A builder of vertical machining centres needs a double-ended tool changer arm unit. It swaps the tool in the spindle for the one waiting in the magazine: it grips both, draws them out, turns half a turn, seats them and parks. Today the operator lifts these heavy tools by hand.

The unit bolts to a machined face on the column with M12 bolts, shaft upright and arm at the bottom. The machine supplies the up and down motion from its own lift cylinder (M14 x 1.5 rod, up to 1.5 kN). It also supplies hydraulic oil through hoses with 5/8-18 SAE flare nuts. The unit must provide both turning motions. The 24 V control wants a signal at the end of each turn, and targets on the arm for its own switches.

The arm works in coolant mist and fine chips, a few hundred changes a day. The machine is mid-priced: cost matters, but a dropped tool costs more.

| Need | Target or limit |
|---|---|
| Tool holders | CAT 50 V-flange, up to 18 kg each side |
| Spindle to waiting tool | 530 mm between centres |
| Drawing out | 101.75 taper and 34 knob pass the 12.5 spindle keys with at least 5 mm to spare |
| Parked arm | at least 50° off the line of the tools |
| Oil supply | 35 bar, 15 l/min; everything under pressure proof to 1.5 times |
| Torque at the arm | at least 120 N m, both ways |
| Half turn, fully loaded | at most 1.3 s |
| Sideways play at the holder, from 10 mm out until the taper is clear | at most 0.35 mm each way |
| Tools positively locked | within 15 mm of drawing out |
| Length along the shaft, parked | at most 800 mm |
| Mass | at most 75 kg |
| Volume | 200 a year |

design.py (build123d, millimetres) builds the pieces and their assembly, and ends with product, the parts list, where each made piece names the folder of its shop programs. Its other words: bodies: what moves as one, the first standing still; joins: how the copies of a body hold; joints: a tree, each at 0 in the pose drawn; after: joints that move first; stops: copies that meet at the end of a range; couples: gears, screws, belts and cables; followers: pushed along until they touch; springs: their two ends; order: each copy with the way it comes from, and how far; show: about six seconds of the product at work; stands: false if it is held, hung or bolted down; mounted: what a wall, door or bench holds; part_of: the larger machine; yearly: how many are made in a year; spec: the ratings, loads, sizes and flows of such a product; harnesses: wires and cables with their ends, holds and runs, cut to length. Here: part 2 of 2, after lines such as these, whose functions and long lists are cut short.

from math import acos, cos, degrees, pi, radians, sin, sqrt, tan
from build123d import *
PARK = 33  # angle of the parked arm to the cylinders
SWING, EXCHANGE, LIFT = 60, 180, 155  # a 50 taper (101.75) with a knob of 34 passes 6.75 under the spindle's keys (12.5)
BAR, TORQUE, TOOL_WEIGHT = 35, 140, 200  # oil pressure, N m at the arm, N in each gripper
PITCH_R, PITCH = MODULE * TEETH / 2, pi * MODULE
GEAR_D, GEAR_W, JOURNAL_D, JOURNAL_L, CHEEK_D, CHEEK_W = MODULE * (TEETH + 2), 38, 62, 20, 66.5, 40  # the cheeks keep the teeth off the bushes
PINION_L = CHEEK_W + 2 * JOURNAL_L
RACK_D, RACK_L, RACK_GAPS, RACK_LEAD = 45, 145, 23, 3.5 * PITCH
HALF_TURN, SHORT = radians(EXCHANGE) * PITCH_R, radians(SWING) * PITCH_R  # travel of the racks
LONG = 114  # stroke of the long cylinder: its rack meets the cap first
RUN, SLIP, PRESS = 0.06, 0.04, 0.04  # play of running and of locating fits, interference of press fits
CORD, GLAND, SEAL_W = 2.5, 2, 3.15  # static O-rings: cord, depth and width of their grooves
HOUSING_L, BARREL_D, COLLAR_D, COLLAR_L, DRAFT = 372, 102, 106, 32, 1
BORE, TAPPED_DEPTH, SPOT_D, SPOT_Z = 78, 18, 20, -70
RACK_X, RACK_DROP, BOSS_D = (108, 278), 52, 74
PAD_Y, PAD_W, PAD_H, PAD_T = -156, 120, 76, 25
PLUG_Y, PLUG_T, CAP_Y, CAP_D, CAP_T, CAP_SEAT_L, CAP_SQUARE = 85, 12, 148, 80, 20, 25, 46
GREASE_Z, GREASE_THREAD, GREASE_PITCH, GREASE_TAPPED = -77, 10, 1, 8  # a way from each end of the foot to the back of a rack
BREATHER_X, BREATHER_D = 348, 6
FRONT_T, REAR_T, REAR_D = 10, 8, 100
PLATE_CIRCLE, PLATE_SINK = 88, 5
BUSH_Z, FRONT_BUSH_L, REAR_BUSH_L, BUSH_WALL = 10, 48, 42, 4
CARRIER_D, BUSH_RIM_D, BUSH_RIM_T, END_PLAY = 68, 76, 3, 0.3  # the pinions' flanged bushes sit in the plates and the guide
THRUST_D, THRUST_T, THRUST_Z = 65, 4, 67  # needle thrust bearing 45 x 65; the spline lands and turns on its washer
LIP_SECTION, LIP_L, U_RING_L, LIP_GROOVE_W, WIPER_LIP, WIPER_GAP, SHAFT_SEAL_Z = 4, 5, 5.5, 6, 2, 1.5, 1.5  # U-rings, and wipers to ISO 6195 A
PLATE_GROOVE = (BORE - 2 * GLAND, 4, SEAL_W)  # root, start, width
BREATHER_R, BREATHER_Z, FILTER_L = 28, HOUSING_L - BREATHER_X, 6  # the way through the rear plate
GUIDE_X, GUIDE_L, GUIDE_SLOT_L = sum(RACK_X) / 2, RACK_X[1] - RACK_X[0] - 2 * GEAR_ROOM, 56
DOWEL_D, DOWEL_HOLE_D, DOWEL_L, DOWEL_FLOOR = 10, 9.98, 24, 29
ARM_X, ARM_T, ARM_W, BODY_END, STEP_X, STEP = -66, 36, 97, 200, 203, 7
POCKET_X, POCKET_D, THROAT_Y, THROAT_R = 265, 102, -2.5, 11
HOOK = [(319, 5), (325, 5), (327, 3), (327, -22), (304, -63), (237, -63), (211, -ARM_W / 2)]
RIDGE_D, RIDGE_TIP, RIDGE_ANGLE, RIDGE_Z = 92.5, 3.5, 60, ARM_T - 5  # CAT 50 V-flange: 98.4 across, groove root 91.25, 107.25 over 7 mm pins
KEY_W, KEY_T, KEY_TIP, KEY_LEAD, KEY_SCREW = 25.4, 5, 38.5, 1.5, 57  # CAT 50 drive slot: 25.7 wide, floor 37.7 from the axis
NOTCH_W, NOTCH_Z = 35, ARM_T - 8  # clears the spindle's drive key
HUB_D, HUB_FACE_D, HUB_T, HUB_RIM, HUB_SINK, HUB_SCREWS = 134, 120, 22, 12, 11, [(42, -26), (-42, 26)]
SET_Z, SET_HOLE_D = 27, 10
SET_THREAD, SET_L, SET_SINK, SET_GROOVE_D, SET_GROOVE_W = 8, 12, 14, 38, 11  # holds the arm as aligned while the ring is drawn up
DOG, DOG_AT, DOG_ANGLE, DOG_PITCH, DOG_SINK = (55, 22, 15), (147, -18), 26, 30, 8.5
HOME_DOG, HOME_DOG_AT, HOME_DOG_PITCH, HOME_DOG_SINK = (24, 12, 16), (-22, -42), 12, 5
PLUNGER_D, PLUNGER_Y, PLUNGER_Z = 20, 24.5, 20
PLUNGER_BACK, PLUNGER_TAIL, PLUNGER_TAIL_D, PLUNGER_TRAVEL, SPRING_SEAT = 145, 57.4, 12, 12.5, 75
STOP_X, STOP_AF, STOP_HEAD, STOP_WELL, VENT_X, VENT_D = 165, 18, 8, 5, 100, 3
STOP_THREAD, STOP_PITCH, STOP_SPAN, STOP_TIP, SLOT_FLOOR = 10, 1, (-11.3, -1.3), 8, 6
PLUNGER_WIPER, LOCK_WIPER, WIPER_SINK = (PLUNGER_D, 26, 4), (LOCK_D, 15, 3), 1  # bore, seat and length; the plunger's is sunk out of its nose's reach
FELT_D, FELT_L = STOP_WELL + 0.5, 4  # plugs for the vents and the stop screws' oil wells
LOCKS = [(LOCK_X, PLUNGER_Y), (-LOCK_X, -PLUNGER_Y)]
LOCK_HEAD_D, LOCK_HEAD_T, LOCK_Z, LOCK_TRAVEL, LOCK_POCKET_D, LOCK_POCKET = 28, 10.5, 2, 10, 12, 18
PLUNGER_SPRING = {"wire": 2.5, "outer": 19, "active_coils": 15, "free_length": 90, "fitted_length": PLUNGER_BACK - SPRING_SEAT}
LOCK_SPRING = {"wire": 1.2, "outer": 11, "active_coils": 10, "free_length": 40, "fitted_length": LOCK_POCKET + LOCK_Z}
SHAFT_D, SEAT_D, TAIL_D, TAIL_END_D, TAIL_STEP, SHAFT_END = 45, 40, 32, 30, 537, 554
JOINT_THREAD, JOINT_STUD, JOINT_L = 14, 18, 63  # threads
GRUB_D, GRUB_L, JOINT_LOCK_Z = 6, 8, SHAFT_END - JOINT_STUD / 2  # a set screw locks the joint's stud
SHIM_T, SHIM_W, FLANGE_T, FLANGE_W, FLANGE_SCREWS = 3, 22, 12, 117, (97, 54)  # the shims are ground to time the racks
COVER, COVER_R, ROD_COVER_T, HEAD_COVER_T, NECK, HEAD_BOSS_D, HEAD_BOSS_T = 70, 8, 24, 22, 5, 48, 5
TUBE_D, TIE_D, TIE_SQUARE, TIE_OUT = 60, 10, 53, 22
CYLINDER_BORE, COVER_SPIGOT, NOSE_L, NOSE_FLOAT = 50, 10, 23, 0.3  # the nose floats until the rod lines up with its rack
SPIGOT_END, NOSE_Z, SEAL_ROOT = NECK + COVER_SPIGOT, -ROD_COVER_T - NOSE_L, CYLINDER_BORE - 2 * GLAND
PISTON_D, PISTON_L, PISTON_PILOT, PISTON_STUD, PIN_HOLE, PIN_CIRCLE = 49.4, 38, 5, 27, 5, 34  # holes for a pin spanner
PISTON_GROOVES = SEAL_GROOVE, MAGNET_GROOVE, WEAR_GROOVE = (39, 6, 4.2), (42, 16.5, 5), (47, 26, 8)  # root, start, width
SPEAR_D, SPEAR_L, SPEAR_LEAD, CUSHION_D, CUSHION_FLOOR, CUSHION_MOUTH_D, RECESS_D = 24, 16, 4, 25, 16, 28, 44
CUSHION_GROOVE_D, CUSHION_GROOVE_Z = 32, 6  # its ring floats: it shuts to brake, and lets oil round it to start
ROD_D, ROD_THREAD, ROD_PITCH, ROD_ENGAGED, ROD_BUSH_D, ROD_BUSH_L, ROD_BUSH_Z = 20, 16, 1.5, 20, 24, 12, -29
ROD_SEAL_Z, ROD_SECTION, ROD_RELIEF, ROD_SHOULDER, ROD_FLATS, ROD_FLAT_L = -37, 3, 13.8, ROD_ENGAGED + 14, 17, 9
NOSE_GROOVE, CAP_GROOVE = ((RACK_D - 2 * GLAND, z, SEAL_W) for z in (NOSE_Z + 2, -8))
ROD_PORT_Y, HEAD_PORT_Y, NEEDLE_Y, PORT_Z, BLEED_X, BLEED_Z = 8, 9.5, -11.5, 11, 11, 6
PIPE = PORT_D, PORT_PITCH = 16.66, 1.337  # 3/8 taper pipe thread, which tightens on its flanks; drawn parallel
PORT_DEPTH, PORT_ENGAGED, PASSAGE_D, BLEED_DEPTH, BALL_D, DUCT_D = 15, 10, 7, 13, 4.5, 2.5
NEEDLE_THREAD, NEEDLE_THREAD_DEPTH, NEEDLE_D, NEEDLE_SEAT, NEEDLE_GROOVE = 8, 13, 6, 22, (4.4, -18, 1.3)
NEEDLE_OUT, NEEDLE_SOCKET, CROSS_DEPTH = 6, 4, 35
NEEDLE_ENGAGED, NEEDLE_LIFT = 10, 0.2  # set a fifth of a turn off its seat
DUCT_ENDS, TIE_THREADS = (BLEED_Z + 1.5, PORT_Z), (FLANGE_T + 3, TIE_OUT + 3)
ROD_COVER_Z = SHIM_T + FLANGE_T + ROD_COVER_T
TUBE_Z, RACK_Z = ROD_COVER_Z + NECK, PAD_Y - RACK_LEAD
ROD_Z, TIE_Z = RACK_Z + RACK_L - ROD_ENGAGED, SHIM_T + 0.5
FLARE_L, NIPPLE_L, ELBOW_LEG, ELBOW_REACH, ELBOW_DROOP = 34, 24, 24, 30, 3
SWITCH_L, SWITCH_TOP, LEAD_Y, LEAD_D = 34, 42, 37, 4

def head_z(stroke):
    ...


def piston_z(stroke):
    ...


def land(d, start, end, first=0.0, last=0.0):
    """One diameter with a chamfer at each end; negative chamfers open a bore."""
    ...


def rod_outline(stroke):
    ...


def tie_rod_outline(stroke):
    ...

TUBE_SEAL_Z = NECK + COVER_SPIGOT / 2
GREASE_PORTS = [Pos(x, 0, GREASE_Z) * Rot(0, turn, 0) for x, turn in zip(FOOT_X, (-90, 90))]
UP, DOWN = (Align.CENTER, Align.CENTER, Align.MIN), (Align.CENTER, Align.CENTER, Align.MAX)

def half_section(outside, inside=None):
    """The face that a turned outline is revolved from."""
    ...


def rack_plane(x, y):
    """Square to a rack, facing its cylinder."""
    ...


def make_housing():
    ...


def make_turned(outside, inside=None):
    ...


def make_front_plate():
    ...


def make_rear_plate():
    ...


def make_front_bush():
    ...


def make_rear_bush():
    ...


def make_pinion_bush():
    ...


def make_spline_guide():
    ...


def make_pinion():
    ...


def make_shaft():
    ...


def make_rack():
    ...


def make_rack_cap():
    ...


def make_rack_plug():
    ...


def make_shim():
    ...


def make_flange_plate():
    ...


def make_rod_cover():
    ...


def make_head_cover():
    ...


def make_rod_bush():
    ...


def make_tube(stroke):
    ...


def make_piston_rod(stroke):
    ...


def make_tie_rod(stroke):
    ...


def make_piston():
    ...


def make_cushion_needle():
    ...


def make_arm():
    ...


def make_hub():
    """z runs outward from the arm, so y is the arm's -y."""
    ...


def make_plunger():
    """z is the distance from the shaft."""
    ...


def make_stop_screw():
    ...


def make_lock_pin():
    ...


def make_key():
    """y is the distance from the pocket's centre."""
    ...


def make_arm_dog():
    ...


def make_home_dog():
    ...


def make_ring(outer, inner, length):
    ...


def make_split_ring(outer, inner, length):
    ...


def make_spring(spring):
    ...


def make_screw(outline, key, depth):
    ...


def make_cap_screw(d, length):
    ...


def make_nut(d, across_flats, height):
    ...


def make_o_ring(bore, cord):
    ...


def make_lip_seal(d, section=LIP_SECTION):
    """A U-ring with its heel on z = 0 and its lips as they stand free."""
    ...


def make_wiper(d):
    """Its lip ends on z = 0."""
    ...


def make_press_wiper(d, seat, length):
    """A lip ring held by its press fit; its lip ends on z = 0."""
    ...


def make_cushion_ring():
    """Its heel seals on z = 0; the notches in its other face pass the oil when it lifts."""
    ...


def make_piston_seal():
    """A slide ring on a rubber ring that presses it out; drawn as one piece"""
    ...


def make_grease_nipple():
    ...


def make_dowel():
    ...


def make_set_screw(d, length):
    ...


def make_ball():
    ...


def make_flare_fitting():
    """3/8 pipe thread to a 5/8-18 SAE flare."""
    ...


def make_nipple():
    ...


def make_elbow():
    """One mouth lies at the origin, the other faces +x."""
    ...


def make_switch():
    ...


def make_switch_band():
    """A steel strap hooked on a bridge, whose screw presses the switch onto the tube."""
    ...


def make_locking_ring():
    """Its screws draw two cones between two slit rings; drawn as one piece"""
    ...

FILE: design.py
def make_floating_joint():
    """Takes the M14 x 1.5 rod of the machine's lift cylinder; its ball lets the shaft turn and forgives misalignment; drawn rigid"""
    with BuildPart() as part:
        revolve(half_section(land(JOINT_THREAD, -JOINT_STUD, 0, 1) + land(26, 0, 14) + land(35, 14, 27) + [(31, 34)]
                             + land(19, 41, 54) + land(22, 54, JOINT_L, 1, 1)))
        with Locations((0, 0, JOINT_L)):
            Hole(JOINT_THREAD / 2, JOINT_STUD)
    return part.part


def make_joint_boot():
    with BuildPart() as part:
        Cylinder(19, 14, align=UP)
        fillet(part.edges().filter_by(GeomType.CIRCLE), 4.5)
        Hole(13)
    return part.part


# Places in the product
UNIT = Pos(0, 0, max(x * sin(radians(PARK)) + y * cos(radians(PARK)) for x, y in HOOK))
FLIP = Rot(180, 0, 0)


def on_axis(x, way=1):
    return UNIT * Plane((x, 0, 0), x_dir=(0, 0, -1), z_dir=(way, 0, 0)).location


def at(place, x=0.0, y=0.0, z=0.0):
    return list((place * Pos(x, y, z)).position)


def in_groove(groove):
    return Pos(0, 0, groove[1] + groove[2] / 2)


def square(x, y):
    return [Pos(i * x / 2, j * y / 2) for j in (1, -1) for i in (-1, 1)]


SHAFT_AT = UNIT * Rot(PARK, 0, 0) * Plane.YZ.location
ARM_AT = SHAFT_AT * Pos(0, 0, ARM_X)
ARM_ENDS = [ARM_AT, ARM_AT * Rot(0, 0, 180)]
PLUNGERS = [end * Pos(0, PLUNGER_Y, PLUNGER_Z) * Rot(0, 90, 0) for end in ARM_ENDS]
KEYS = [end * Pos(POCKET_X, 0, NOTCH_Z - KEY_T) * Rot(0, 0, 180) for end in ARM_ENDS]
DOGS = [end * Pos(*DOG_AT, ARM_T) * Rot(0, 0, DOG_ANGLE) for end in ARM_ENDS]
PLATES = [on_axis(0), on_axis(HOUSING_L, -1)]
PADS = [UNIT * rack_plane(x, PAD_Y).location for x in RACK_X]
CAP_AT = UNIT * rack_plane(RACK_X[0], CAP_Y).location * FLIP
CYLINDERS = list(zip(PADS, (LONG, SHORT)))
ROD_COVERS = [pad * Pos(0, 0, ROD_COVER_Z) for pad in PADS]
HEADS = [pad * Pos(0, 0, head_z(stroke)) for pad, stroke in CYLINDERS]
PISTONS = [pad * Pos(0, 0, piston_z(stroke)) for pad, stroke in CYLINDERS]
COVERS = [cover for rod, head in zip(ROD_COVERS, HEADS) for cover in ((rod, ROD_PORT_Y, -1), (head, HEAD_PORT_Y, 1))]
PORTS = [place * Pos(COVER / 2, y, way * PORT_Z) * Rot(0, 90, 0) for place, y, way in COVERS]
NEEDLES = [place * Pos(COVER / 2, NEEDLE_Y, way * PORT_Z) * Rot(0, 90, 0) for place, _, way in COVERS]
BALL_Y = COVER / 2 - BLEED_DEPTH + sqrt(BALL_D**2 - DUCT_D**2) / 2
BALLS = [place * Pos(BLEED_X, BALL_Y, way * BLEED_Z) * Rot(-90, 0, 0) for place, _, way in COVERS]
ELBOW_AT = PORTS[0] * Pos(0, 0, NIPPLE_L) * Rot(0, 0, 180 + ELBOW_DROOP)
FLARES = [ELBOW_AT * Pos(ELBOW_REACH, 0, ELBOW_LEG) * Rot(0, 90, 0), *PORTS[1:]]
FLANGE_HOLES = [pad * Pos(0, 0, SHIM_T + FLANGE_T) * hole for pad in PADS for hole in square(*FLANGE_SCREWS)]
TIE_ENDS = [head * Pos(0, 0, HEAD_COVER_T) * hole for head in HEADS for hole in square(TIE_SQUARE, TIE_SQUARE)]
SWITCHES = [pad * Pos(0, 0, piston_z(travel) + PISTON_L / 2) * turn for pad, travel, turn in (  # over the magnet at each end of its stroke
    (PADS[0], 0, Rot(0, 0, 0)), (PADS[0], LONG, Rot(0, 180, 0)), (PADS[1], 0, Rot(0, 0, 0)), (PADS[1], SHORT, Rot(0, 0, 180)))]

if __name__ == "__main__":
    pinion, rack, rod_cover, head_cover, piston = make_pinion(), make_rack(), make_rod_cover(), make_head_cover(), make_piston()
    assembly = Compound(children=[
        UNIT * make_housing(),  # Housing-1
        PLATES[0] * make_front_plate(),  # Front plate-1
        PLATES[1] * make_rear_plate(),  # Rear plate-1
        PLATES[0] * Pos(0, 0, BUSH_Z) * make_front_bush(),  # Front bush-1
        PLATES[1] * Pos(0, 0, BUSH_Z) * make_rear_bush(),  # Rear bush-1
        PLATES[0] * Pos(0, 0, SHAFT_SEAL_Z) * make_lip_seal(SHAFT_D),  # Front seal-1
        PLATES[1] * Pos(0, 0, SHAFT_SEAL_Z) * make_lip_seal(TAIL_D),  # Rear seal-1
        PLATES[0] * Pos(0, 0, -FRONT_T) * make_wiper(SHAFT_D),  # Front wiper-1
        PLATES[1] * Pos(0, 0, -REAR_T) * make_wiper(TAIL_D),  # Rear wiper-1
        *[plate * in_groove(PLATE_GROOVE) * make_o_ring(PLATE_GROOVE[0], CORD) for plate in PLATES],  # Plate seal
        PLATES[0] * Pos(0, 0, THRUST_Z - 2 * THRUST_T) * make_ring(THRUST_D, SHAFT_D + 0.2, THRUST_T),  # Thrust bearing-1
        PLATES[0] * Pos(0, 0, THRUST_Z - THRUST_T) * make_ring(THRUST_D, SHAFT_D + 0.2, THRUST_T),  # Thrust washer-1
        PLATES[1] * Pos(0, 1 - BORE / 2, BREATHER_Z) * Rot(-90, 0, 0) * make_turned(land(BREATHER_D + 0.5, 0, FILTER_L)),  # Breather filter-1
        *[UNIT * place * make_grease_nipple() for place in GREASE_PORTS],  # Grease nipple
        *[plate * Pos(0, 0, PLATE_SINK - t) * hole * FLIP * make_cap_screw(5, 16) for plate, t in zip(PLATES, (FRONT_T, REAR_T))
          for hole in PolarLocations(PLATE_CIRCLE / 2, 4, 45)],  # Plate screw
        *[on_axis(x, way) * Pos(0, 0, CHEEK_W / 2 + END_PLAY) * make_pinion_bush() for x in RACK_X for way in (-1, 1)],  # Pinion bush
        on_axis(GUIDE_X) * make_spline_guide(),  # Spline guide-1
        UNIT * Pos(GUIDE_X, 0, -DOWEL_FLOOR - 1) * FLIP * make_dowel(),  # Guide dowel-1
        *[on_axis(x - PINION_L / 2) * pinion for x in RACK_X],  # Pinion
        SHAFT_AT * make_shaft(),  # Shaft-1
        SHAFT_AT * Pos(0, 0, SHAFT_END) * make_floating_joint(),  # Floating joint-1
        SHAFT_AT * Pos(0, 0, SHAFT_END) * make_joint_boot(),  # Joint boot-1
        SHAFT_AT * Pos(0, -JOINT_THREAD / 2 - GRUB_L, JOINT_LOCK_Z) * Rot(90, 0, 0) * make_set_screw(GRUB_D, GRUB_L),  # Joint screw-1
        CAP_AT * make_rack_cap(),  # Rack cap-1
        *[place * in_groove(groove) * make_o_ring(groove[0], CORD) for place, groove in zip((*ROD_COVERS, CAP_AT), (NOSE_GROOVE, NOSE_GROOVE, CAP_GROOVE))],  # Rack bore seal
        *[CAP_AT * Pos(0, 0, CAP_T) * hole * make_cap_screw(6, 30) for hole in square(CAP_SQUARE, CAP_SQUARE)],  # Cap screw
        UNIT * rack_plane(RACK_X[1], PLUG_Y - PLUG_T).location * FLIP * make_rack_plug(),  # Rack plug-1
        *[pad * Pos(0, 0, RACK_Z) * rack for pad in PADS],  # Rack
        *[pad * Pos(0, 0, RACK_Z + RACK_L) * make_nut(ROD_THREAD, 24, 8) for pad in PADS],  # Jam nut
        *[pad * side * make_shim() for pad in PADS for side in PolarLocations(FLANGE_SCREWS[0] / 2, 2)],  # Shim
        *[pad * Pos(0, 0, SHIM_T) * make_flange_plate() for pad in PADS],  # Flange plate
        *[hole * make_ring(16, 8.4, 1.6) for hole in FLANGE_HOLES],  # Flange washer
        *[hole * Pos(0, 0, 1.6) * make_split_ring(12.7, 8.1, 2) for hole in FLANGE_HOLES],  # Flange lock washer
        *[hole * Pos(0, 0, 3.6) * make_cap_screw(8, 35) for hole in FLANGE_HOLES],  # Flange screw
        *[place * rod_cover for place in ROD_COVERS],  # Rod cover
        *[place * Pos(0, 0, ROD_BUSH_Z) * make_rod_bush() for place in ROD_COVERS],  # Rod bush
        *[place * Pos(0, 0, ROD_SEAL_Z) * make_lip_seal(ROD_D, ROD_SECTION) for place in ROD_COVERS],  # Rod seal
        *[place * Pos(0, 0, NOSE_Z) * make_wiper(ROD_D) for place in ROD_COVERS],  # Rod wiper
        *[place * head_cover for place in HEADS],  # Head cover
        *[place * Pos(0, 0, -way * TUBE_SEAL_Z) * make_o_ring(SEAL_ROOT, CORD) for place, _, way in COVERS],  # Tube seal
        *[place * Rot(90 + 90 * way, 0, 0) * Pos(0, 0, CUSHION_GROOVE_Z) * make_cushion_ring() for place, _, way in COVERS],  # Cushion ring
        PADS[0] * Pos(0, 0, TUBE_Z) * make_tube(LONG),  # Long tube-1
        PADS[1] * Pos(0, 0, TUBE_Z) * make_tube(SHORT),  # Short tube-1
        PADS[0] * Pos(0, 0, ROD_Z) * make_piston_rod(LONG),  # Long piston rod-1
        PADS[1] * Pos(0, 0, ROD_Z) * make_piston_rod(SHORT),  # Short piston rod-1
        *[place * piston for place in PISTONS],  # Piston
        *[place * Pos(0, 0, SEAL_GROOVE[1]) * make_piston_seal() for place in PISTONS],  # Piston seal
        *[place * Pos(0, 0, MAGNET_GROOVE[1]) * make_split_ring(49, MAGNET_GROOVE[0], MAGNET_GROOVE[2]) for place in PISTONS],  # Piston magnet
        *[place * Pos(0, 0, WEAR_GROOVE[1]) * make_split_ring(CYLINDER_BORE - RUN, WEAR_GROOVE[0], WEAR_GROOVE[2]) for place in PISTONS],  # Wear ring
        *[PADS[0] * Pos(0, 0, TIE_Z) * hole * make_tie_rod(LONG) for hole in square(TIE_SQUARE, TIE_SQUARE)],  # Long tie rod
        *[PADS[1] * Pos(0, 0, TIE_Z) * hole * make_tie_rod(SHORT) for hole in square(TIE_SQUARE, TIE_SQUARE)],  # Short tie rod
        *[end * make_split_ring(18.1, 10.2, 2.2) for end in TIE_ENDS],  # Tie rod washer
        *[end * Pos(0, 0, 2.2) * make_nut(TIE_D, 16, 8.4) for end in TIE_ENDS],  # Tie rod nut
        *[place * make_cushion_needle() for place in NEEDLES],  # Cushion needle
        *[place * Pos(0, 0, NEEDLE_GROOVE[1] + NEEDLE_GROOVE[2] / 2) * make_o_ring(NEEDLE_GROOVE[0], 1) for place in NEEDLES],  # Needle seal
        *[place * make_nut(NEEDLE_THREAD, 13, 4) for place in NEEDLES],  # Needle nut
        *[place * make_ball() for place in BALLS],  # Bleed ball
        *[place * Pos(0, 0, BALL_D / 2 + GRUB_L) * make_set_screw(GRUB_D, GRUB_L) for place in BALLS],  # Bleed screw
        PORTS[0] * make_nipple(),  # Nipple-1
        ELBOW_AT * make_elbow(),  # Elbow-1
        *[place * make_flare_fitting() for place in FLARES],  # Flare fitting
        *[place * make_switch() for place in SWITCHES],  # Reed switch
        *[place * make_switch_band() for place in SWITCHES],  # Switch band
        ARM_AT * make_arm(),  # Arm-1
        ARM_AT * FLIP * make_hub(),  # Hub-1
        *[ARM_AT * Pos(x, y, HUB_SINK - HUB_T) * FLIP * make_cap_screw(10, 25) for x, y in HUB_SCREWS],  # Hub screw
        ARM_AT * FLIP * make_locking_ring(),  # Locking ring-1
        ARM_AT * Pos(0, SET_GROOVE_D / 2 + SET_L, SET_Z) * Rot(-90, 0, 0) * make_set_screw(SET_THREAD, SET_L),  # Arm screw-1
        *[place * make_plunger() for place in PLUNGERS],  # Plunger
        *[place * Pos(0, 0, SPRING_SEAT) * make_spring(PLUNGER_SPRING) for place in PLUNGERS],  # Plunger spring
        *[end * Pos(STOP_X, ARM_W / 2, PLUNGER_Z) * Rot(-90, 0, 0) * make_stop_screw() for end in ARM_ENDS],  # Stop screw
        *[ARM_AT * Pos(x, y, LOCK_Z) * make_lock_pin() for x, y in LOCKS],  # Lock pin
        *[ARM_AT * Pos(x, y, ARM_T) * FLIP * make_press_wiper(*LOCK_WIPER) for x, y in LOCKS],  # Lock wiper
        *[place * Pos(0, 0, BODY_END - WIPER_SINK) * FLIP * make_press_wiper(*PLUNGER_WIPER) for place in PLUNGERS],  # Plunger wiper
        *[end * Pos(x, ARM_W / 2 + rise - STOP_WELL, PLUNGER_Z) * Rot(-90, 0, 0) * make_turned(land(FELT_D, 0, FELT_L))
          for x, rise in ((VENT_X, 0), (STOP_X, STOP_HEAD)) for end in ARM_ENDS],  # Arm felt
        *[ARM_AT * Pos(x, y, -LOCK_POCKET) * make_spring(LOCK_SPRING) for x, y in LOCKS],  # Lock spring
        *[place * make_key() for place in KEYS],  # Holder key
        *[place * Pos(0, KEY_SCREW, KEY_T) * make_screw(land(4, -12, -2.48, 0.4) + [(8.96, 0)], 2.5, 1.8) for place in KEYS],  # Key screw
        *[place * make_arm_dog() for place in DOGS],  # Arm dog
        *[place * Pos(side * DOG_PITCH / 2, 0, DOG[2] - DOG_SINK) * make_cap_screw(8, 16) for place in DOGS for side in (-1, 1)],  # Dog screw
        ARM_AT * Pos(*HOME_DOG_AT, ARM_T) * make_home_dog(),  # Home dog-1
        *[ARM_AT * Pos(*HOME_DOG_AT, ARM_T) * Pos(side * HOME_DOG_PITCH / 2, 0, HOME_DOG[2] - HOME_DOG_SINK) * make_cap_screw(4, 16) for side in (-1, 1)],  # Home dog screw
    ])

X, Y, Z = Vector(1, 0, 0), Vector(0, 1, 0), Vector(0, 0, 1)
ALONG, ACROSS = Y.rotate(Axis.X, PARK), Z.rotate(Axis.X, PARK)  # the parked arm's length and width
ALLOY, CARBON, CASE, FREE = "alloy steel 42CrMo4", "steel C45", "case-hardening steel 16MnCr5", "free-cutting steel 11SMnPb30"
MILD, ALUMINIUM, BRONZE, BLACK = "mild steel S235", "aluminium 6061-T6", "bronze CuSn12", "blackened steel"


def thread(male, d, pitch, start, end, place=Pos()):
    return {"male": male, "d": d, "pitch": pitch, "from": at(place, z=start), "to": at(place, z=end)}


def end_threads(outline, d, pitch, first, last):
    length = outline[-1][1]
    return [thread(True, d, pitch, 0, first), thread(True, d, pitch, length - last, length)]


def cover_threads(port_y, z):
    return [thread(False, d, pitch, 0, -depth, Pos(COVER / 2, y, z) * Rot(0, 90, 0))
            for d, pitch, depth, y in ((PORT_D, PORT_PITCH, 12.5, port_y), (NEEDLE_THREAD, 1, NEEDLE_THREAD_DEPTH - 1.5, NEEDLE_Y))]


def made(name, material, finish, *threads):
    return {name: {"folder": name.lower().replace(" ", "_"), "material": material, "finish": finish} | ({"threads": threads} if threads else {})}


def bought(name, material, finish, grams, **more):
    return {"bought": name, "material": material, "finish": finish, "grams": grams, **more}


def copies(name, count, first=1):
    return [f"{name}-{k}" for k in range(first, first + count)]


def put(names, way, travel):
    return {"put": [names] if isinstance(names, str) else names, "from": way, "travel": travel}


def group(name, first, *steps):
    return {"group": name, "steps": [{"put": [first]}, *steps]}


def cylinder_steps(n, size, fitting):
    """Builds a cylinder with its rack, and bolts it to its pad; the rod end's fitting is tightened in the bare cover."""
    a, b, four = 2 * n - 1, 2 * n, 4 * n - 3
    return [
        group(f"piston {n}", f"Piston-{n}", put(f"Piston magnet-{n}", -Y, 45), put(f"Wear ring-{n}", -Y, 35), put(f"Piston seal-{n}", Y, 35),
              put(f"{size} piston rod-1", Y, 40)),
        group(f"head {n}", f"Head cover-{n}", put(f"Cushion ring-{b}", Y, 20), put(f"Tube seal-{b}", Y, 20)),
        *[group(f"needle {k}", f"Cushion needle-{k}", put(f"Needle seal-{k}", -X, 20)) for k in (a, b)],
        group(f"cylinder {n}", f"Rod cover-{n}", put(f"Rod bush-{n}", -Y, 60), put(fitting, X, 30), put(f"Rod seal-{n}", Y, 20), put(f"Rod wiper-{n}", Y, 20),
              put(f"Cushion ring-{a}", -Y, 20), put(f"Tube seal-{a}", -Y, 20), put(f"Flange plate-{n}", Y, 30), put(f"Rack bore seal-{n}", Y, 20),
              put(f"{size} tube-1", -Y, 20), put(f"@piston {n}", -Y, 300),
              *[put(f"{name}-{k}", -Y, 180) for k in (a, b) for name in ("Reed switch", "Switch band")],
              put(f"@head {n}", -Y, 30), put(copies(f"{size} tie rod", 4), -Y, 280),
              put(copies("Tie rod washer", 4, four), -Y, 30), put(copies("Tie rod nut", 4, four), -Y, 30),
              put(f"@needle {a}", X, 60), put(f"@needle {b}", X, 60), put(copies("Needle nut", 2, a), X, 40),
              put(copies("Bleed ball", 2, a), Z, 40), put(copies("Bleed screw", 2, a), Z, 40),
              put(f"Jam nut-{n}", Y, 40), put(f"Rack-{n}", Y, 30)),
        put(copies("Shim", 2, a), -Y, 20), put(f"@cylinder {n}", -Y, 200),
        *[put(copies(name, 4, four), -Y, 50) for name in ("Flange washer", "Flange lock washer", "Flange screw")]]


def plate_steps(n, side, way, *rings, more=()):
    return [group(f"{side} plate", f"{side} plate-1", *[put(name, -way, 90) for name in (f"{side} bush-1", *rings, f"Plate seal-{n}")],
                  put(f"{side} seal-1", way, 30), put(f"{side} wiper-1", way, 20), *more), put(f"@{side} plate", way, 270)]


def gripper_steps(n, way):
    return [put(f"Lock wiper-{n}", X, 20), put(f"Lock pin-{n}", -X, 70),
            put(f"Plunger spring-{n}", way * ALONG, 250), put(f"Plunger wiper-{n}", way * ALONG, 40), put(f"Plunger-{n}", way * ALONG, 290),
            put(f"Stop screw-{n}", way * ACROSS, 30), put([f"Arm felt-{n}", f"Arm felt-{n + 2}"], way * ACROSS, 20), put(f"Holder key-{n}", X, 30), put(f"Key screw-{n}", X, 30),
            put(f"Arm dog-{n}", X, 30), put(copies("Dog screw", 2, 2 * n - 1), X, 30)]


def beside(n, *points):
    """Points given from the pad of cylinder n."""
    return [at(PADS[n - 1], *point) for point in points]


def heading(place, *way):
    return (Vector(at(place, *way)) - place.position).normalized()


def hold(n, point, way, **tie):
    return {"at": at(PADS[n - 1], *point), "along": heading(PADS[n - 1], *way), **tie}


def leads(name, n, tails, holds, *runs):
    """The switches' own leads, which go on to the machine's control; tails gives where each one ends and which way."""
    ends = {}
    for k, (point, way) in tails.items():
        ends[f"s{k}"] = {"on": f"Reed switch-{k}", "by": "lead", "at": at(SWITCHES[k - 1], 0, LEAD_Y, SWITCH_L / 2), "out": heading(SWITCHES[k - 1], 0, 0, 1)}
        ends[f"x{k}"] = {"by": "open", "at": at(PADS[n - 1], *point), "out": -heading(PADS[n - 1], *way)}
    cables = [{"kind": "2x0.3 grey cable", "d": LEAD_D, "from": f"s{k}", "to": f"x{k}",
               "cores": [["+24V", "1", "1", "red", 0.05], [f"END{k}", "2", "2", "black", 0.05]]} for k in tails]
    return {"name": name, "ends": ends, "holds": holds, "runs": runs, "cables": cables}


ENDS = (1, 1), (2, -1)
SEALED = ("Front", SHAFT_D, LIP_SECTION), ("Rear", TAIL_D, LIP_SECTION), ("Rod", ROD_D, ROD_SECTION)
SWITCH = "cylinder reed switch 24 V 50 mA with lead and band clip"
THRUST = BAR / 10 * pi * CYLINDER_BORE**2 / 4
DRIVES = ("exchange", 1, HALF_TURN, EXCHANGE), ("swing", 2, SHORT, SWING)

product = {
    "name": "Tool changer arm unit",
    "yearly": 200,
    "part_of": "vertical machining centre",
    "stands": False,
    "mounted": ["Housing-1"],
    "spec": {
        "volts": 24,
        "grams": 66000,
        "mates": [["Arm-1", "V-flange gripper, 50 taper"], ["Shaft-1", "locking shaft 40"], ["Hub-1", "locking hub 40"], ["Floating joint-1", "M14x1.5"],
                  ["Housing-1", "foot for six M12 bolts"], *[[fitting, "SAE flare 5/8-18"] for fitting in copies("Flare fitting", 4)]],
        "work": [{"drive": drive, "by": "fluid", "out": f"{drive} pinion", "travel": angle, "newtons": 1000 * TORQUE, "rated": THRUST} for drive, _, _, angle in DRIVES],
        "loads": [{"in": f"{size} tube-1", "bar": BAR} for size in ("Long", "Short")] + [{"joint": f"{drive} pinion", "newton_metres": THRUST * PITCH_R / 1000} for drive, *_ in DRIVES]
        + [{"on": "Arm-1", "newtons": TOOL_WEIGHT, "way": -X, "at": at(end, POCKET_X + RIDGE_D / 2, 0, RIDGE_Z)} for end in ARM_ENDS],  # in use the shaft is upright
        "flows": [{"of": "hydraulic oil", "bar": BAR, "in": at(FLARES[2 * n - 2 + end], z=FLARE_L - 2), "open": {drive: end * stroke}, "bore": PASSAGE_D,
                   "out": at(PADS[n - 1], 0, -ROD_D, TUBE_Z + COVER_SPIGOT + stroke / 2 + end * PISTON_L)} for drive, n, stroke, _ in DRIVES for end in (0, 1)],
    },
    "pieces": {
        **made("Housing", "cast iron", "#e9e3cb paint"),
        **made("Front plate", CARBON, BLACK),
        **made("Rear plate", CARBON, BLACK),
        **made("Front bush", BRONZE, "bronze"),
        **made("Rear bush", BRONZE, "bronze"),
        **made("Pinion bush", BRONZE, "bronze"),
        **made("Spline guide", ALLOY, "steel"),
        **made("Pinion", ALLOY, "steel"),
        **made("Shaft", ALLOY, "steel"),
        **made("Rack", ALLOY, "steel", thread(False, ROD_THREAD, ROD_PITCH, RACK_L, RACK_L - ROD_ENGAGED - 4)),
        **made("Rack cap", CARBON, BLACK),
        **made("Rack plug", FREE, "zinc steel"),
        **made("Shim", MILD, BLACK),
        **made("Flange plate", CARBON, BLACK, *[thread(False, TIE_D, 1.5, 0, FLANGE_T, hole) for hole in square(TIE_SQUARE, TIE_SQUARE)]),
        **made("Rod cover", ALUMINIUM, "black anodised", *cover_threads(ROD_PORT_Y, -PORT_Z)),
        **made("Head cover", ALUMINIUM, "black anodised", *cover_threads(HEAD_PORT_Y, PORT_Z)),
        **made("Rod bush", BRONZE, "bronze"),
        **made("Long tube", ALUMINIUM, "aluminium"),
        **made("Short tube", ALUMINIUM, "aluminium"),
        **made("Long piston rod", CARBON, "chrome", *end_threads(rod_outline(LONG), ROD_THREAD, ROD_PITCH, ROD_SHOULDER - 3, PISTON_STUD - 3)),
        **made("Short piston rod", CARBON, "chrome", *end_threads(rod_outline(SHORT), ROD_THREAD, ROD_PITCH, ROD_SHOULDER - 3, PISTON_STUD - 3)),
        **made("Piston", ALUMINIUM, "aluminium", thread(False, ROD_THREAD, ROD_PITCH, PISTON_PILOT - SPEAR_L, PISTON_PILOT + PISTON_STUD + 4 - SPEAR_L)),
        **made("Long tie rod", CARBON, "zinc steel", *end_threads(tie_rod_outline(LONG), TIE_D, 1.5, *TIE_THREADS)),
        **made("Short tie rod", CARBON, "zinc steel", *end_threads(tie_rod_outline(SHORT), TIE_D, 1.5, *TIE_THREADS)),
        **made("Cushion needle", FREE, "zinc steel", thread(True, NEEDLE_THREAD, 1, -NEEDLE_ENGAGED, NEEDLE_OUT)),
        **made("Arm", ALLOY, BLACK, *[thread(False, STOP_THREAD, STOP_PITCH, 0, -11.5, Rot(0, 0, turn) * Pos(STOP_X, ARM_W / 2, PLUNGER_Z) * Rot(-90, 0, 0)) for turn in (0, 180)]),
        **made("Hub", ALLOY, BLACK),
        **made("Plunger", CASE, BLACK),
        **made("Plunger spring", "spring steel", "steel"),
        **made("Stop screw", CARBON, BLACK, thread(True, STOP_THREAD, STOP_PITCH, *STOP_SPAN)),
        **made("Lock pin", CASE, "steel"),
        **made("Lock spring", "spring steel", "steel"),
        **made("Holder key", ALLOY, BLACK),
        **made("Arm dog", CARBON, BLACK),
        **made("Home dog", CARBON, BLACK),
        "Plate screw": {"bought": "ISO4762 M5x16", "finish": BLACK},
        "Cap screw": {"bought": "ISO4762 M6x30", "finish": BLACK},
        "Flange screw": {"bought": "ISO4762 M8x35", "finish": BLACK},
        "Hub screw": {"bought": "ISO4762 M10x25 12.9", "finish": BLACK},  # the hub drives the arm by friction: degrease both faces, tighten to 83 N m
        "Dog screw": {"bought": "ISO4762 M8x16", "finish": BLACK},
        "Home dog screw": {"bought": "ISO4762 M4x16", "finish": BLACK},
        "Key screw": {"bought": "ISO10642 M4x12", "finish": BLACK},
        "Bleed screw": {"bought": "ISO4026 M6x8", "finish": BLACK},
        "Bleed ball": {"bought": "BALL 4.5"},
        "Arm screw": {"bought": "ISO4026 M8x12", "finish": BLACK},
        "Joint screw": {"bought": "ISO4026 M6x8", "finish": BLACK},
        "Guide dowel": bought("pull dowel ISO 8735 10 x 24", "bearing steel 100Cr6", "steel", 12),
        "Thrust bearing": bought("needle thrust bearing AXK 4565 with washer AS 4565", "bearing steel 100Cr6", "steel", 33),
        "Thrust washer": bought("hardened raceway washer LS 4565", "bearing steel 100Cr6", "steel", 53),
        "Grease nipple": bought("grease nipple DIN 71412 A M10 x 1", FREE, "zinc steel", 7, threads=[thread(True, GREASE_THREAD, GREASE_PITCH, -5.5, 0)]),
        "Breather filter": bought("felt plug 6.5 x 6", "felt", "grey felt", 0.1),
        "Arm felt": bought("felt plug 5.5 x 4", "felt", "grey felt", 0.1),
        "Plunger wiper": bought("press-in lip ring 20 x 26 x 4", "rubber NBR", "black rubber", 1),
        "Lock wiper": bought("press-in lip ring 8 x 15 x 3", "rubber NBR", "black rubber", 0.5),
        "Jam nut": {"bought": "ISO4035 M16x1.5"},  # locks the rack's timing; with fine threads, this nut and the next are ISO 8675
        "Needle nut": {"bought": "ISO4035 M8x1"},
        "Tie rod nut": {"bought": "ISO4032 M10", "finish": BLACK},
        "Flange washer": {"bought": "ISO7089 M8", "finish": BLACK},
        "Flange lock washer": bought("spring lock washer DIN 7980 8", "spring steel", BLACK, 1),
        "Tie rod washer": bought("spring lock washer DIN 127 10", "spring steel", BLACK, 3),
        **{f"{name} seal": bought(f"U-ring lip seal {d} x {d + 2 * section} x {U_RING_L}", "rubber PU", "black rubber", d // 10) for name, d, section in SEALED},
        **{f"{name} wiper": bought(f"lip wiper ISO 6195 A {d} x {d + 2 * LIP_SECTION} x {LIP_L}", "rubber PU", "black rubber", d // 10) for name, d, _ in SEALED},
        "Plate seal": {"bought": "ORING 74x2.5", "material": "rubber NBR"},
        "Rack bore seal": {"bought": "ORING 41x2.5", "material": "rubber NBR"},
        "Tube seal": {"bought": "ORING 46x2.5", "material": "rubber NBR"},
        "Piston seal": bought("double-acting piston seal ISO 7425-1 50 x 39 x 4.2", "rubber PU", "black rubber", 3),
        "Cushion ring": bought("floating one-way cushion ring 24 x 31 x 5", "rubber PU", "black rubber", 2),
        "Needle seal": {"bought": "ORING 4.4x1", "material": "rubber NBR"},
        "Piston magnet": bought("split rubber magnet ring 49 x 42 x 5", "rubber NBR", "black rubber", 9),  # the rubber is filled with ferrite
        "Wear ring": bought("split piston guide ring 50 x 47 x 8", "PTFE", "brown plastic", 5, flexible=True),
        "Flare fitting": bought("flare adaptor R3/8 x 5/8-18, 200 bar", FREE, "#c4b064 chromate", 55,
                                threads=[thread(True, *PIPE, -PORT_ENGAGED, 5)]),

        "Nipple": bought("hexagon nipple R3/8, 200 bar", FREE, BLACK, 50,
                         threads=[thread(True, *PIPE, -PORT_ENGAGED, 5), thread(True, *PIPE, NIPPLE_L - 3, NIPPLE_L + PORT_ENGAGED)]),
        "Elbow": bought("forged pipe elbow Rc3/8, 200 bar", CARBON, BLACK, 130,
                        threads=[thread(False, *PIPE, 0, PORT_ENGAGED + 2, mouth) for mouth in (Pos(), Pos(ELBOW_REACH, 0, ELBOW_LEG) * Rot(0, -90, 0))]),
        "Reed switch": bought(SWITCH, "stainless steel 304", "stainless steel", 25),
        "Switch band": bought(SWITCH, "stainless steel 304", "stainless steel", 30),
        "Locking ring": bought("locking ring 40 x 65 x 20, shaft clamp", CARBON, BLACK, 300),
        "Floating joint": bought("floating joint M14 x 1.5", CARBON, "zinc steel", 250,
                                 threads=[thread(True, JOINT_THREAD, 1.5, -JOINT_STUD, 0), thread(False, JOINT_THREAD, 1.5, JOINT_L, JOINT_L - JOINT_STUD)]),
        "Joint boot": bought("floating joint M14 x 1.5", "rubber NBR", "black rubber", 8),
    },
    "bodies": {
        "frame": ["Housing-1"],
        **{f"{drive} rack": [f"{size} piston rod-1", *[f"{name}-{n}" for name in ("Rack", "Jam nut", "Piston", "Piston seal", "Piston magnet", "Wear ring")]]
           for drive, size, n in (("exchange", "Long", 1), ("swing", "Short", 2))},
        **{f"{drive} pinion": [f"Pinion-{n}"] for drive, n, *_ in DRIVES},
        "arm": ["Shaft-1", "Floating joint-1", "Joint boot-1", "Arm-1", "Hub-1", "Locking ring-1", "Arm screw-1", "Joint screw-1", "Home dog-1", *copies("Dog screw", 4), *copies("Arm felt", 4),
                *[f"{name}-{n}" for name in ("Hub screw", "Stop screw", "Holder key", "Key screw", "Arm dog", "Home dog screw", "Plunger spring", "Lock spring", "Plunger wiper", "Lock wiper") for n in (1, 2)]],
        **{f"plunger {n}": [f"Plunger-{n}"] for n in (1, 2)},
        **{f"lock {n}": [f"Lock pin-{n}"] for n in (1, 2)},
    },
    "joins": [
        ["Front bush-1", "Front plate-1", "press"], ["Rear bush-1", "Rear plate-1", "press"], ["Rack plug-1", "Housing-1", "press"],
        *[[f"Pinion bush-{k}", f"{seat}-1", "press"] for k, seat in enumerate(("Front plate", "Spline guide", "Spline guide", "Rear plate"), 1)],
        *[[f"Rod bush-{n}", f"Rod cover-{n}", "press"] for n in (1, 2)],
        ["Piston-1", "Long piston rod-1", "glue"], ["Piston-2", "Short piston rod-1", "glue"],  # screwed to the shoulder; the glue is thread locker
        ["Guide dowel-1", "Housing-1", "press"], ["Guide dowel-1", "Spline guide-1", "press"], ["Breather filter-1", "Rear plate-1", "press"],
        *[[f"{name}-{n}", "Arm-1", "press"] for name in ("Plunger wiper", "Lock wiper", "Arm felt") for n in (1, 2)],
        *[[f"Arm felt-{n + 2}", f"Stop screw-{n}", "press"] for n in (1, 2)],
        ["Locking ring-1", "Shaft-1", "clamp"], ["Locking ring-1", "Hub-1", "clamp"],
        *[[f"Switch band-{k}", f"{size} tube-1", "clamp"] for k, size in enumerate(("Long", "Long", "Short", "Short"), 1)],
    ],
    "joints": [
        {"name": "swing", "type": "slide", "on": "frame", "moves": "swing rack", "at": at(PADS[1]), "axis": Y, "range": [0, SHORT]},
        # It also runs back idle while the shaft is up and out of its pinion
        {"name": "exchange", "type": "slide", "on": "frame", "moves": "exchange rack", "at": at(PADS[0]), "axis": Y, "range": [0, HALF_TURN], "after": {"swing": SHORT, "arm.slide": -LIFT}},
        *[{"name": f"{drive} pinion", "type": "hinge", "on": "frame", "moves": f"{drive} pinion", "at": at(UNIT, RACK_X[n - 1]), "axis": X} for drive, n, *_ in DRIVES],
        # The shaft runs in the end plates' bushes and is splined to the swing pinion only for the first 44 of its lift,
        # which the machine's lift cylinder drives and holds
        {"name": "arm", "type": "turn-slide", "on": "swing pinion", "moves": "arm", "at": at(UNIT), "axis": X, "range": [-LIFT, 0]},
        # The tool holders push the plungers back, which the lock pins allow only while the shaft is up
        *[{"name": f"plunger {n}", "type": "slide", "on": "arm", "moves": f"plunger {n}", "at": at(PLUNGERS[n - 1], z=STOP_X), "axis": -way * ALONG, "range": [0, PLUNGER_TRAVEL]} for n, way in ENDS],
        *[{"name": f"lock {n}", "type": "slide", "on": "arm", "moves": f"lock {n}", "at": at(ARM_AT, *LOCKS[n - 1], ARM_T), "axis": X, "range": [0, LOCK_TRAVEL]} for n in (1, 2)],
    ],
    "stops": [
        *[{"joint": drive, "at": 0, "between": [f"Piston-{n}", f"Head cover-{n}"]} for drive, n, *_ in DRIVES],
        {"joint": "exchange", "at": HALF_TURN, "between": ["Rack-1", "Rack cap-1"]},
        {"joint": "swing", "at": SHORT, "between": ["Piston-2", "Rod cover-2"]},
        {"joint": "arm.slide", "at": 0, "between": ["Shaft-1", "Rear bush-1"]},
        {"joint": "arm.slide", "at": -LIFT, "between": ["Shaft-1", "Thrust washer-1"]},
        *[{"joint": f"plunger {n}", "at": end, "between": [f"Plunger-{n}", f"Stop screw-{n}"]} for n in (1, 2) for end in (0, PLUNGER_TRAVEL)],
        *[{"joint": f"lock {n}", "at": LOCK_TRAVEL, "between": [f"Lock pin-{n}", "Arm-1"]} for n in (1, 2)],
    ],
    "couples": [{"follows": f"{drive} pinion", "drive": drive, "ratio": degrees(1 / PITCH_R), "between": [f"Pinion-{n}", f"Rack-{n}"]} for drive, n, *_ in DRIVES]
    + [{"follows": "arm.turn", "drive": "exchange pinion", "ratio": 1, "between": ["Shaft-1", "Pinion-1"]}],
    "followers": [
        *[{"joint": f"lock {n}", "between": [f"Lock pin-{n}", "Front plate-1"], "toward": 1} for n in (1, 2)],
    ],
    "springs": [
        *[{"copy": f"Plunger spring-{n}", "from": ["arm", at(place, z=SPRING_SEAT)], "to": [f"plunger {n}", at(place, z=PLUNGER_BACK)]} for n, place in enumerate(PLUNGERS, 1)],
        *[{"copy": f"Lock spring-{n}", "from": ["arm", at(ARM_AT, *lock, -LOCK_POCKET)], "to": [f"lock {n}", at(ARM_AT, *lock, LOCK_Z)]} for n, lock in enumerate(LOCKS, 1)],
    ],
    "harnesses": [
        leads("Exchange switches", 1, {1: ((116, -37, 211), (3, 1, -1)), 2: ((91, -34, 281), (1, 0, 0.7))},
              {"upper": hold(1, (30, 37, 135), (3, -1, 0)), "lower": hold(1, (36, -27, 200), (0.1, -0.2, 1), tie="Long tie rod-4")},
              ["s1", 65, *beside(1, (5, 39, 118)), "upper"], ["s2", 55, *beside(1, (5, 39, 146)), "upper"],
              ["upper", 135, *beside(1, (58, 4, 143), (42, -24, 165)), "lower"],
              ["lower", 95, *beside(1, (75, -40, 222)), "x1"], ["lower", 101, *beside(1, (58, -33, 248)), "x2"]),
        leads("Gripped switch", 2, {3: ((126, -115, 196), (3, 0.5, -1))},
              {"upper": hold(2, (34, 30, 91), (0, 0, -1), tie="Short tie rod-2"), "lower": hold(2, (31, -33, 120), (-1, -1, 1.5), tie="Short tie rod-4")},
              ["s3", 120, *beside(2, (6, 37, 114), (28, 36, 118)), "upper"], ["upper", 105, *beside(2, (42, 10, 72), (44, -16, 92)), "lower"],
              ["lower", 214, *beside(2, (13, -52, 150), (14, -82, 160), (32, -106, 168), (85, -118, 200)), "x3"]),
        leads("Parked switch", 2, {4: ((89, -121, 209), (3, -0.5, -0.3))}, {}, ["s4", 178, *beside(2, (5, -52, 153), (8, -82, 162), (28, -109, 172)), "x4"]),
    ],
    "order": [
        {"put": ["Housing-1"]}, put("Grease nipple-1", -X, 60), put("Grease nipple-2", X, 20),
        group("guide", "Spline guide-1", put("Pinion bush-2", -X, 30), put("Pinion bush-3", X, 30)), put("@guide", X, 260), put("Guide dowel-1", -Z, 70),
        *cylinder_steps(1, "Long", "Nipple-1"),
        put("Elbow-1", X, 15), put("Flare fitting-1", -Y.rotate(Axis.X, ELBOW_DROOP), 30),
        *cylinder_steps(2, "Short", "Flare fitting-3"),
        put(["Flare fitting-2", "Flare fitting-4"], X, 30),
        group("cap", "Rack cap-1", put("Rack bore seal-3", -Y, 20)), put("@cap", Y, 20), put(copies("Cap screw", 4), Y, 40), put("Rack plug-1", Y, 20),
        put("Pinion-1", -X, 160), put("Pinion-2", X, 160), put("Shaft-1", -X, 570),
        *plate_steps(1, "Front", -X, "Thrust bearing-1", "Thrust washer-1", "Pinion bush-1"),
        *plate_steps(2, "Rear", X, "Pinion bush-4", more=[put("Breather filter-1", Y, 20)]),
        put(copies("Plate screw", 4), -X, 30), put(copies("Plate screw", 4, 5), X, 30),
        group("arm", "Arm-1", *gripper_steps(1, 1), *gripper_steps(2, -1), put("Home dog-1", X, 30), put(copies("Home dog screw", 2), X, 30),
              put(copies("Lock spring", 2), -X, 30), put("Hub-1", -X, 30), put(copies("Hub screw", 2), -X, 40)),
        put("@arm", -X, 90), put("Arm screw-1", ACROSS, 40), put("Locking ring-1", -X, 40),
        put(["Floating joint-1", "Joint boot-1"], X, 30), put("Joint screw-1", -ACROSS, 20),
    ],
    "show": [
        {"move": {"swing": SHORT}, "seconds": 1},
        {"move": {"arm.slide": -LIFT}, "seconds": 1},
        {"move": {"exchange": HALF_TURN}, "seconds": 2},
        {"move": {"arm.slide": 0}, "seconds": 1},
        {"move": {"swing": 0}, "seconds": 1},
    ],
}
